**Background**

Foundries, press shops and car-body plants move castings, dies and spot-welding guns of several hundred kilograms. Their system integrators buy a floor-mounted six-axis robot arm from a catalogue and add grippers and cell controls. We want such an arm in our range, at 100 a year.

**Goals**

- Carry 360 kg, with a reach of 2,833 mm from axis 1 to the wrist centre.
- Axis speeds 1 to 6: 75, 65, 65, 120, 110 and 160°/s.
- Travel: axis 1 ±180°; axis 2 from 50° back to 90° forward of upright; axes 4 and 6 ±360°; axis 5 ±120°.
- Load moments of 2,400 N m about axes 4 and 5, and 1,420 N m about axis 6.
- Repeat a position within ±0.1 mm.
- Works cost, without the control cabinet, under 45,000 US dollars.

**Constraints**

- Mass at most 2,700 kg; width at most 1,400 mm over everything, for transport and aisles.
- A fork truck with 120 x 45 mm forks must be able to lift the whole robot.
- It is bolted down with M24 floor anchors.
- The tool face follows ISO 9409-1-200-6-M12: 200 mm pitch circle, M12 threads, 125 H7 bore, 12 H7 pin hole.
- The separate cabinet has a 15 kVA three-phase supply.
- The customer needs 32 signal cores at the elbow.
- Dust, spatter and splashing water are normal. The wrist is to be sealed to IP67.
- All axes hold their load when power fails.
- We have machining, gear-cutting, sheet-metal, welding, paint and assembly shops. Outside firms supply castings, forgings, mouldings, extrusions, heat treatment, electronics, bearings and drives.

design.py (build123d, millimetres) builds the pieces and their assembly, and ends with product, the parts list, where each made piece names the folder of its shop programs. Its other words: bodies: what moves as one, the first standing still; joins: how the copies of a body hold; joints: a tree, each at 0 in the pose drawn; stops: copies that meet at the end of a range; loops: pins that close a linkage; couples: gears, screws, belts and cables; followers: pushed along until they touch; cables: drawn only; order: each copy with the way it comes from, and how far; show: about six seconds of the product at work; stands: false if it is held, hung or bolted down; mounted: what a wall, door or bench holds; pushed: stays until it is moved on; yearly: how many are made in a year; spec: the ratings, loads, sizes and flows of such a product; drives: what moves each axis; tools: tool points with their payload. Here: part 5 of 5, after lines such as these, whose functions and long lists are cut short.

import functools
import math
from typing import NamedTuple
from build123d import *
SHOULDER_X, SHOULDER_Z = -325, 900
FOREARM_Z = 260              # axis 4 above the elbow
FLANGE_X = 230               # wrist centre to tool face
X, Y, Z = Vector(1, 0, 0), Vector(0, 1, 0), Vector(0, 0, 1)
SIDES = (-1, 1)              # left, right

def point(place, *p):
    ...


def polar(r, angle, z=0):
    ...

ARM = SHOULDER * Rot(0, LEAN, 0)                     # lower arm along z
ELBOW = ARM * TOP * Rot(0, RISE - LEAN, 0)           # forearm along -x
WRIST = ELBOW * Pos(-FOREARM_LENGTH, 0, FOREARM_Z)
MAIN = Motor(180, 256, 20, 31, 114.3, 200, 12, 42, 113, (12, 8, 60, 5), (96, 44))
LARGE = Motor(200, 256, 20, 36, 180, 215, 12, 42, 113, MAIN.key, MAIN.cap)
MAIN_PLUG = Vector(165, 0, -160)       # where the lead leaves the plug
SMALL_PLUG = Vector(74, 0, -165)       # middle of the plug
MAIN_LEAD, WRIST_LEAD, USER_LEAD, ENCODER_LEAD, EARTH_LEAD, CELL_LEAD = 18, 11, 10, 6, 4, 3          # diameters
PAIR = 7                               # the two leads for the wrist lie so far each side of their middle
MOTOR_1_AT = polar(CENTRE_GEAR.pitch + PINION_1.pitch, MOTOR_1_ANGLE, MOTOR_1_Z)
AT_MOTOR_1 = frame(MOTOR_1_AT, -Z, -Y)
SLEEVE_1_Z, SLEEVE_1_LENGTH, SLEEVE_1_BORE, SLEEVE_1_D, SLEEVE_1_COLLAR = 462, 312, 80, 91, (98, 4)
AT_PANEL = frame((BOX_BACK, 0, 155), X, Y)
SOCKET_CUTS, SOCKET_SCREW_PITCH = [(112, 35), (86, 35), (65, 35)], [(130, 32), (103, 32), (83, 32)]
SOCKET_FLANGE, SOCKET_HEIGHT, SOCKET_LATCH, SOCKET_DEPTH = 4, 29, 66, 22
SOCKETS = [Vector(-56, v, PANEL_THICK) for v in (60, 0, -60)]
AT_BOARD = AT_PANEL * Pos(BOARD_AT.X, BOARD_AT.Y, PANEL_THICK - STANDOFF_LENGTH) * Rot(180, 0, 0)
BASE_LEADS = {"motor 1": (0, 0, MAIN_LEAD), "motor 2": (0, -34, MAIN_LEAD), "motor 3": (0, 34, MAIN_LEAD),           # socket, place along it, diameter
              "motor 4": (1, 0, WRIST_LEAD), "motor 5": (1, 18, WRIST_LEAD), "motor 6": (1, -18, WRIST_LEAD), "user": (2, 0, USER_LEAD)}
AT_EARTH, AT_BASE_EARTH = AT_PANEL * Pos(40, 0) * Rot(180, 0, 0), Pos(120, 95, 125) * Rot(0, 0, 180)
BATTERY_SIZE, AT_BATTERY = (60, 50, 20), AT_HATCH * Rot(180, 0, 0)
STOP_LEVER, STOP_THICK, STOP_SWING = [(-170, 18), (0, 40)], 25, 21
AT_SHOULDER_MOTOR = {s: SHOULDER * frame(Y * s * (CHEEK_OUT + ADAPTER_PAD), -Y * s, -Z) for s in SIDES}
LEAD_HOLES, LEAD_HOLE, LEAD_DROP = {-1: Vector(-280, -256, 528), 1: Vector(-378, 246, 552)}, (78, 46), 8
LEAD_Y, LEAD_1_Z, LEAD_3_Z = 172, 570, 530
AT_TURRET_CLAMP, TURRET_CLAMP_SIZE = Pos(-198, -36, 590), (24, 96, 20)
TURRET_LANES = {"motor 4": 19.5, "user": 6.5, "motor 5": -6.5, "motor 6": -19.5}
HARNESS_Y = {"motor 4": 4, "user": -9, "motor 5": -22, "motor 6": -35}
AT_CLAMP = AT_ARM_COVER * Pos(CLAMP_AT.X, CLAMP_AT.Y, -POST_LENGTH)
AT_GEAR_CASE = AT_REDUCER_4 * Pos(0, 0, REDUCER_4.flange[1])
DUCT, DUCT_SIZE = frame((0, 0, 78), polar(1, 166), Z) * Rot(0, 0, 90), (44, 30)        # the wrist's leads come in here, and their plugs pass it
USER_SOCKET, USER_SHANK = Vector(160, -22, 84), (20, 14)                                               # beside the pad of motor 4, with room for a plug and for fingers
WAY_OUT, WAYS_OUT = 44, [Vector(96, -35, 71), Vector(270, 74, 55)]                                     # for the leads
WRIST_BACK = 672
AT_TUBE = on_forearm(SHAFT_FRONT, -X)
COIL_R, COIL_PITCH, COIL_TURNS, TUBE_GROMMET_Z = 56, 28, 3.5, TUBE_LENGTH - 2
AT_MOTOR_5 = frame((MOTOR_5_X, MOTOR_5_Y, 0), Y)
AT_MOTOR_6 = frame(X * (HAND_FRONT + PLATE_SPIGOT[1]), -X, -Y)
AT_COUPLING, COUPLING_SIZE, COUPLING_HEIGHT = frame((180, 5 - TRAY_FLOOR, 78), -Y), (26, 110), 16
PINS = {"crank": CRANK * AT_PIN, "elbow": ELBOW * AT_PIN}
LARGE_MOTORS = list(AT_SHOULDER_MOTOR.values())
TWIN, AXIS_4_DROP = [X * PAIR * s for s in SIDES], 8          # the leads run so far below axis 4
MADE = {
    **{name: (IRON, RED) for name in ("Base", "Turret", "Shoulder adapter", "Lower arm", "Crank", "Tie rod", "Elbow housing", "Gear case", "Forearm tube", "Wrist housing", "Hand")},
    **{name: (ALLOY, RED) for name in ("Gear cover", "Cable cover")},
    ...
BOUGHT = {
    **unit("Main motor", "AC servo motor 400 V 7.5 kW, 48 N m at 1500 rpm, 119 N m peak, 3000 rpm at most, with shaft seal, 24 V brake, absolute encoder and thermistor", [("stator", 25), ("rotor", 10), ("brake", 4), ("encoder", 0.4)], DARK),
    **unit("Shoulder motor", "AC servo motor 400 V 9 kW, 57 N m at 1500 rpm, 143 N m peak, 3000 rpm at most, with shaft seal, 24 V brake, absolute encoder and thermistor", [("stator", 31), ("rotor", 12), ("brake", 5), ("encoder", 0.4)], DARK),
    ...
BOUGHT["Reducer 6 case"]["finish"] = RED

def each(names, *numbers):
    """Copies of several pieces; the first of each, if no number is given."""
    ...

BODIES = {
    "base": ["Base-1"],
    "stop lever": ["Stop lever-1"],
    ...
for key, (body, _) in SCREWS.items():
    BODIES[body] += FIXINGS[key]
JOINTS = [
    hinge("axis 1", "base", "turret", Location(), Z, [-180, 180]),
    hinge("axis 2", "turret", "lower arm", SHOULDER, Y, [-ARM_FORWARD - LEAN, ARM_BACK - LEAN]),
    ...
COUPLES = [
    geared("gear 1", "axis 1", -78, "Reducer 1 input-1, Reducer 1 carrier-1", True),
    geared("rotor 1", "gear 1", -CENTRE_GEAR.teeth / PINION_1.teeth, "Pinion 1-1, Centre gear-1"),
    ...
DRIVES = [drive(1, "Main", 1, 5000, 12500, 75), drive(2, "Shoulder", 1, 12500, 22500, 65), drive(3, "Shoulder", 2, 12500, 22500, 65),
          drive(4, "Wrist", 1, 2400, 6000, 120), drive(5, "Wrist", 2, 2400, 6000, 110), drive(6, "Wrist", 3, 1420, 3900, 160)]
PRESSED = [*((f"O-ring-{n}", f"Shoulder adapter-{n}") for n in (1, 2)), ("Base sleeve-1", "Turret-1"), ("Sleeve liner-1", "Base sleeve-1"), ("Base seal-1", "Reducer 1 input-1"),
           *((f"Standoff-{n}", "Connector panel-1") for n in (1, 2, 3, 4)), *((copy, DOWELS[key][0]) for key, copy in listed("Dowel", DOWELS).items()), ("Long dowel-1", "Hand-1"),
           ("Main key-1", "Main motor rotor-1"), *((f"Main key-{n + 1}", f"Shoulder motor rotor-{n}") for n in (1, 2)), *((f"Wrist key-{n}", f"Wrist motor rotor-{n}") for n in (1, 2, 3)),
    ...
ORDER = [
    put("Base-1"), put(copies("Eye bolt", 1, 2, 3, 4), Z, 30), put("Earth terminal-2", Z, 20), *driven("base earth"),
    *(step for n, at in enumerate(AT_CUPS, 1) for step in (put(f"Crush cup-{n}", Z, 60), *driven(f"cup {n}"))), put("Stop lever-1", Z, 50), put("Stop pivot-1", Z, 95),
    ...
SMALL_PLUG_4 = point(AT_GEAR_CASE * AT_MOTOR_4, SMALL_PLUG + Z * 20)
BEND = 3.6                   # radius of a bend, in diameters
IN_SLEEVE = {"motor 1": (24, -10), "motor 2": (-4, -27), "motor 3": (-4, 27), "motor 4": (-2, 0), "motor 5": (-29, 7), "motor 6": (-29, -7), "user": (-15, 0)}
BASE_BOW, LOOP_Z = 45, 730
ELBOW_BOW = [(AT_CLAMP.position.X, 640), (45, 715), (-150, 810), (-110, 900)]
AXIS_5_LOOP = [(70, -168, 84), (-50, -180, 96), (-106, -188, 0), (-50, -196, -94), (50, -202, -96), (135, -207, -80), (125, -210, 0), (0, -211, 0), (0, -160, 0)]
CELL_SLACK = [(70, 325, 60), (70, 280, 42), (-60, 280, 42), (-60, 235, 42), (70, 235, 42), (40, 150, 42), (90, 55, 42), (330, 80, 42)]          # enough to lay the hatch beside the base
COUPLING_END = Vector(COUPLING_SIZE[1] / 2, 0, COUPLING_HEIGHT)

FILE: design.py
def lead(d, *runs, finish="black rubber"):
    """A cable along runs of (body, place, corners...), with its corners rounded; from one body to the next it hangs in a free curve."""
    stops = [(body, point(place, p)) for body, place, *corners in runs for p in corners]
    ways = [(b[1] - a[1]).normalized() for a, b in zip(stops, stops[1:])]
    through = []
    for k, ((body, p), before, after) in enumerate(zip(stops, ways[:1] + ways, ways + ways[-1:])):
        half = math.radians(before.get_angle(after)) / 2
        if half < 0.08 or stops[k - 1][0] != stops[k + 1][0]:
            through.append([body, p, (before + after).normalized()])
            continue
        leg, crown = BEND * d * math.tan(half), BEND * d * (1 / math.cos(half) - 1)
        through += [[body, p - before * leg, before], [body, p + (after - before).normalized() * crown, (before + after).normalized()], [body, p + after * leg, after]]
    return {"d": d, "finish": finish, "through": through}


def from_socket(name):
    """From a module of a socket through the panel's clamp, in a bow under reducer 1, and up its sleeve."""
    (n, u, _), (x, y) = BASE_LEADS[name], IN_SLEEVE[name]
    start, low = point(AT_PANEL, SOCKETS[n] + Vector(u, 0, -SOCKET_DEPTH)), 80 + 0.9 * x
    return [("base", Location(), start, start - X * 100, (275, start.Y - BASE_BOW, low), (140, y, low), (x, y, low), (x, y, 170)), ("turret", Location(), (x, y, SLEEVE_1_Z - 10))]


def to_elbow(name):
    """From the sleeve in a loop to the turret's clamp, past the shoulder's axis, up the lower arm, in a slack bow above its clamp, and behind the elbow's shaft."""
    (x, y), side, held = IN_SLEEVE[name], HARNESS_Y[name], point(AT_TURRET_CLAMP, 0, TURRET_LANES[name], TURRET_CLAMP_SIZE[2] / 2)
    return [*from_socket(name),
            ("turret", Location(), (x, y, LOOP_Z + x), (-115, held.Y, LOOP_Z + x), (-135, held.Y, held.Z), held, held - X * 60, (SHOULDER_X + 30, side, SHOULDER_Z - 90)),
            ("lower arm", ARM, (-20, side, 140), (-50, side, 300), *((AT_CLAMP.position.X, side, z) for z in (480, 590)), *((x, side, z) for x, z in ELBOW_BOW)),
            ("elbow", ELBOW, (70, side, -40))]


def coiled(s):
    """One lead of the coil: it spirals out of the shaft, and leaves the last turn along the axis."""
    lead_in = [(14, -190), (24, -100), (32, -35), (37, 14), (46, 44), (53, 60), (COIL_R, 68)]          # radius and z, a sixth of a turn apart
    turns = [(COIL_R, lead_in[-1][1] + COIL_PITCH * k / 6) for k in range(1, round(6 * COIL_TURNS))]
    rows = [*lead_in, *turns, (COIL_R, turns[-1][1] + 16)]
    return [polar(r, 90 * s - 60 * (len(rows) - 1 - k), z) for k, (r, z) in enumerate(rows)] + [polar(COIL_R, 90 * s, TUBE_GROMMET_Z + 20)]


def to_wrist(s):
    """Out of the lever, into the gear case, along axis 4 and round the coil."""
    out, duct, y = WAYS_OUT[0], AT_GEAR_CASE * DUCT, PAIR * s
    return [("elbow", ELBOW, (out.X, out.Y + y, 20), point(duct, -y, 0, 146), point(duct, -y, 0, AXIS_4_DROP), (-60, y, FOREARM_Z - AXIS_4_DROP)),
            ("forearm", ELBOW * AT_TUBE, *coiled(-s))]


def to_shoulder(name, s):
    """Up the sleeve, out through the turret's wall and up to a shoulder motor."""
    hole, (x, y) = LEAD_HOLES[s] - Z * LEAD_DROP, IN_SLEEVE[name]
    inside = [(x, y, 540), (hole.X, -110, hole.Z)] if s < 0 else [(x, y, LEAD_3_Z), *((u, LEAD_Y, LEAD_3_Z) for u in (x + 20, -125, -205, -250)), (hole.X, LEAD_Y, hole.Z)]
    return [*from_socket(name), ("turret", Location(), *inside, (hole.X, hole.Y + 95 * s, hole.Z), (SHOULDER_X, 410 * s, 735)), ("turret", AT_SHOULDER_MOTOR[s], MAIN_PLUG)]


def encoder_loop(m, place):
    """From the encoder's plug to the terminal box, where it joins the hybrid lead."""
    start, box = m.encoder_plug, Vector(m.side / 2 + 14, 34, MAIN_PLUG.Z - 20)
    return lead(ENCODER_LEAD, ("turret", place, start, start + X * 30, start + Vector(30, 70, 40), box + Y * 40, box))


def plug(place, at, way, body):
    return body, place, at + way * 45, at


CABLES = [
    lead(MAIN_LEAD, *from_socket("motor 1"), ("turret", Location(), (*IN_SLEEVE["motor 1"], LOOP_Z), (-100, -LEAD_Y, LOOP_Z), *((x, -LEAD_Y, LEAD_1_Z) for x in (-100, 10, 50)),
                                              (MOTOR_1_AT.X, MOTOR_1_AT.Y - MAIN_PLUG.X, LEAD_1_Z)), ("turret", AT_MOTOR_1, MAIN_PLUG)),
    *(lead(MAIN_LEAD, *to_shoulder(name, s)) for name, s in zip(("motor 2", "motor 3"), SIDES)),
    encoder_loop(MAIN, AT_MOTOR_1), *(encoder_loop(LARGE, place) for place in LARGE_MOTORS),
    lead(WRIST_LEAD, *to_elbow("motor 4"),
         ("elbow", ELBOW, (105, HARNESS_Y["motor 4"], -30), (165, 26, -6), *((WAYS_OUT[1].X, WAYS_OUT[1].Y, z) for z in (0, SMALL_PLUG_4.Z)), SMALL_PLUG_4)),
    lead(WRIST_LEAD, *to_elbow("motor 5"), *to_wrist(1),
         ("forearm", WRIST, (WRIST_BACK - 70, -COIL_R, 0)), plug(WRIST * AT_MOTOR_5, SMALL_PLUG + X * 9, X, "forearm")),
    lead(WRIST_LEAD, *to_elbow("motor 6"), *to_wrist(-1),
         ("forearm", WRIST, (WRIST_BACK - 70, COIL_R, 0), (490, -70, 40), (400, -175, 45)), plug(WRIST * AT_COUPLING, COUPLING_END, X, "forearm")),
    lead(WRIST_LEAD, ("forearm", WRIST * AT_COUPLING, COUPLING_END - X * COUPLING_SIZE[1]), ("forearm", WRIST, *AXIS_5_LOOP),
         ("hand", WRIST, (-4, -128, 0), (-8, -74, 0)), ("hand", WRIST * AT_MOTOR_6, SMALL_PLUG + Z * 20)),
    lead(USER_LEAD, *to_elbow("user"),
         ("elbow", ELBOW, (115, HARNESS_Y["user"], -30), (USER_SOCKET.X, USER_SOCKET.Y, 10), USER_SOCKET - Z * USER_SHANK[1])),
    *(lead(EARTH_LEAD, ("base", AT_PANEL, *(SOCKETS[n] + Vector(SOCKET_CUTS[n][0] / 2 - 6, -10, z) for z in (-SOCKET_DEPTH, -60))), ("base", AT_EARTH, (-16, y, 55), (-16, y, 10)), finish="green plastic")
      for n, y in ((0, -5), (1, 0))),
    lead(EARTH_LEAD, ("base", AT_EARTH, (-16, 5, 10), (-16, 5, 70)), ("base", AT_BASE_EARTH, (-200, 0, 5), (-22, 0, 5)), finish="green plastic"),
    lead(CELL_LEAD, ("base", AT_BATTERY, *(Z * (BATTERY_SIZE[2] + z) for z in (0, 30))), ("base", Location(), *CELL_SLACK), ("base", AT_BOARD, (0, 18, 50), (0, 18, 6))),
    *(lead(CELL_LEAD, ("base", AT_BOARD, (-30, y, 6), (-30, y, 30)), ("base", AT_PANEL, *(SOCKETS[n] + Vector(SOCKET_CUTS[n][0] / 2 - 6, 10, z) for z in (-45, -SOCKET_DEPTH))))
      for n, y in ((0, -8), (1, 8))),
]

product = {
    "name": "Six-axis parallelogram robot, 360 kg",
    "yearly": 100,
    "pieces": {**{name: {"folder": name.lower().replace(" ", "_"), "material": material, "finish": finish} for name, (material, finish) in MADE.items()}, **BOUGHT},
    "bodies": BODIES,
    "joins": [*([*pair, "press"] for pair in PRESSED), *([*each("Front buffer pad, Front buffer plate", n), "glue"] for n in (1, 2))],
    "joints": JOINTS,
    "loops": [{"between": ["tie rod", "elbow"], "at": PINS["elbow"].position, "axis": Y}],
    "stops": [{"joint": "stop lever", "at": s * STOP_SWING, "between": ["Stop lever-1", f"Crush cup-{n}"]} for s, n in zip(SIDES, (2, 1))],
    "followers": [{"joint": "stop lever", "between": ["Stop lever-1", "Turret-1"], "pushed": True}],
    "couples": COUPLES,
    "drives": DRIVES,
    "tools": [{"on": "Tool flange-1", "at": point(WRIST, -FLANGE_X, 0, 0), "payload_kg": 360}],
    "cables": CABLES,
    "order": ORDER,
    "show": [{"move": {"axis 1": -40, "axis 2": -55, "axis 3": -5, "axis 5": -50}, "seconds": 1.5},
             {"move": {"axis 2": -15, "axis 3": 10, "axis 5": -90, "axis 6": 90}, "seconds": 1},
             {"move": {"axis 1": 70, "axis 2": -45, "axis 3": 30, "axis 4": 90, "axis 5": 45, "axis 6": -90}, "seconds": 2},
             {"move": {f"axis {n}": 0 for n in range(1, 7)}, "seconds": 1.5}],
    "stands": False,
    "mounted": ["Base-1"],
    "spec": {"grams": 2450000, "volts": 400, "watts": 15000, "mates": [["Tool flange-1", "PCD 200"]], "loads": [{"on": "Tool flange-1", "newtons": 3530, "way": -Z}]},
}
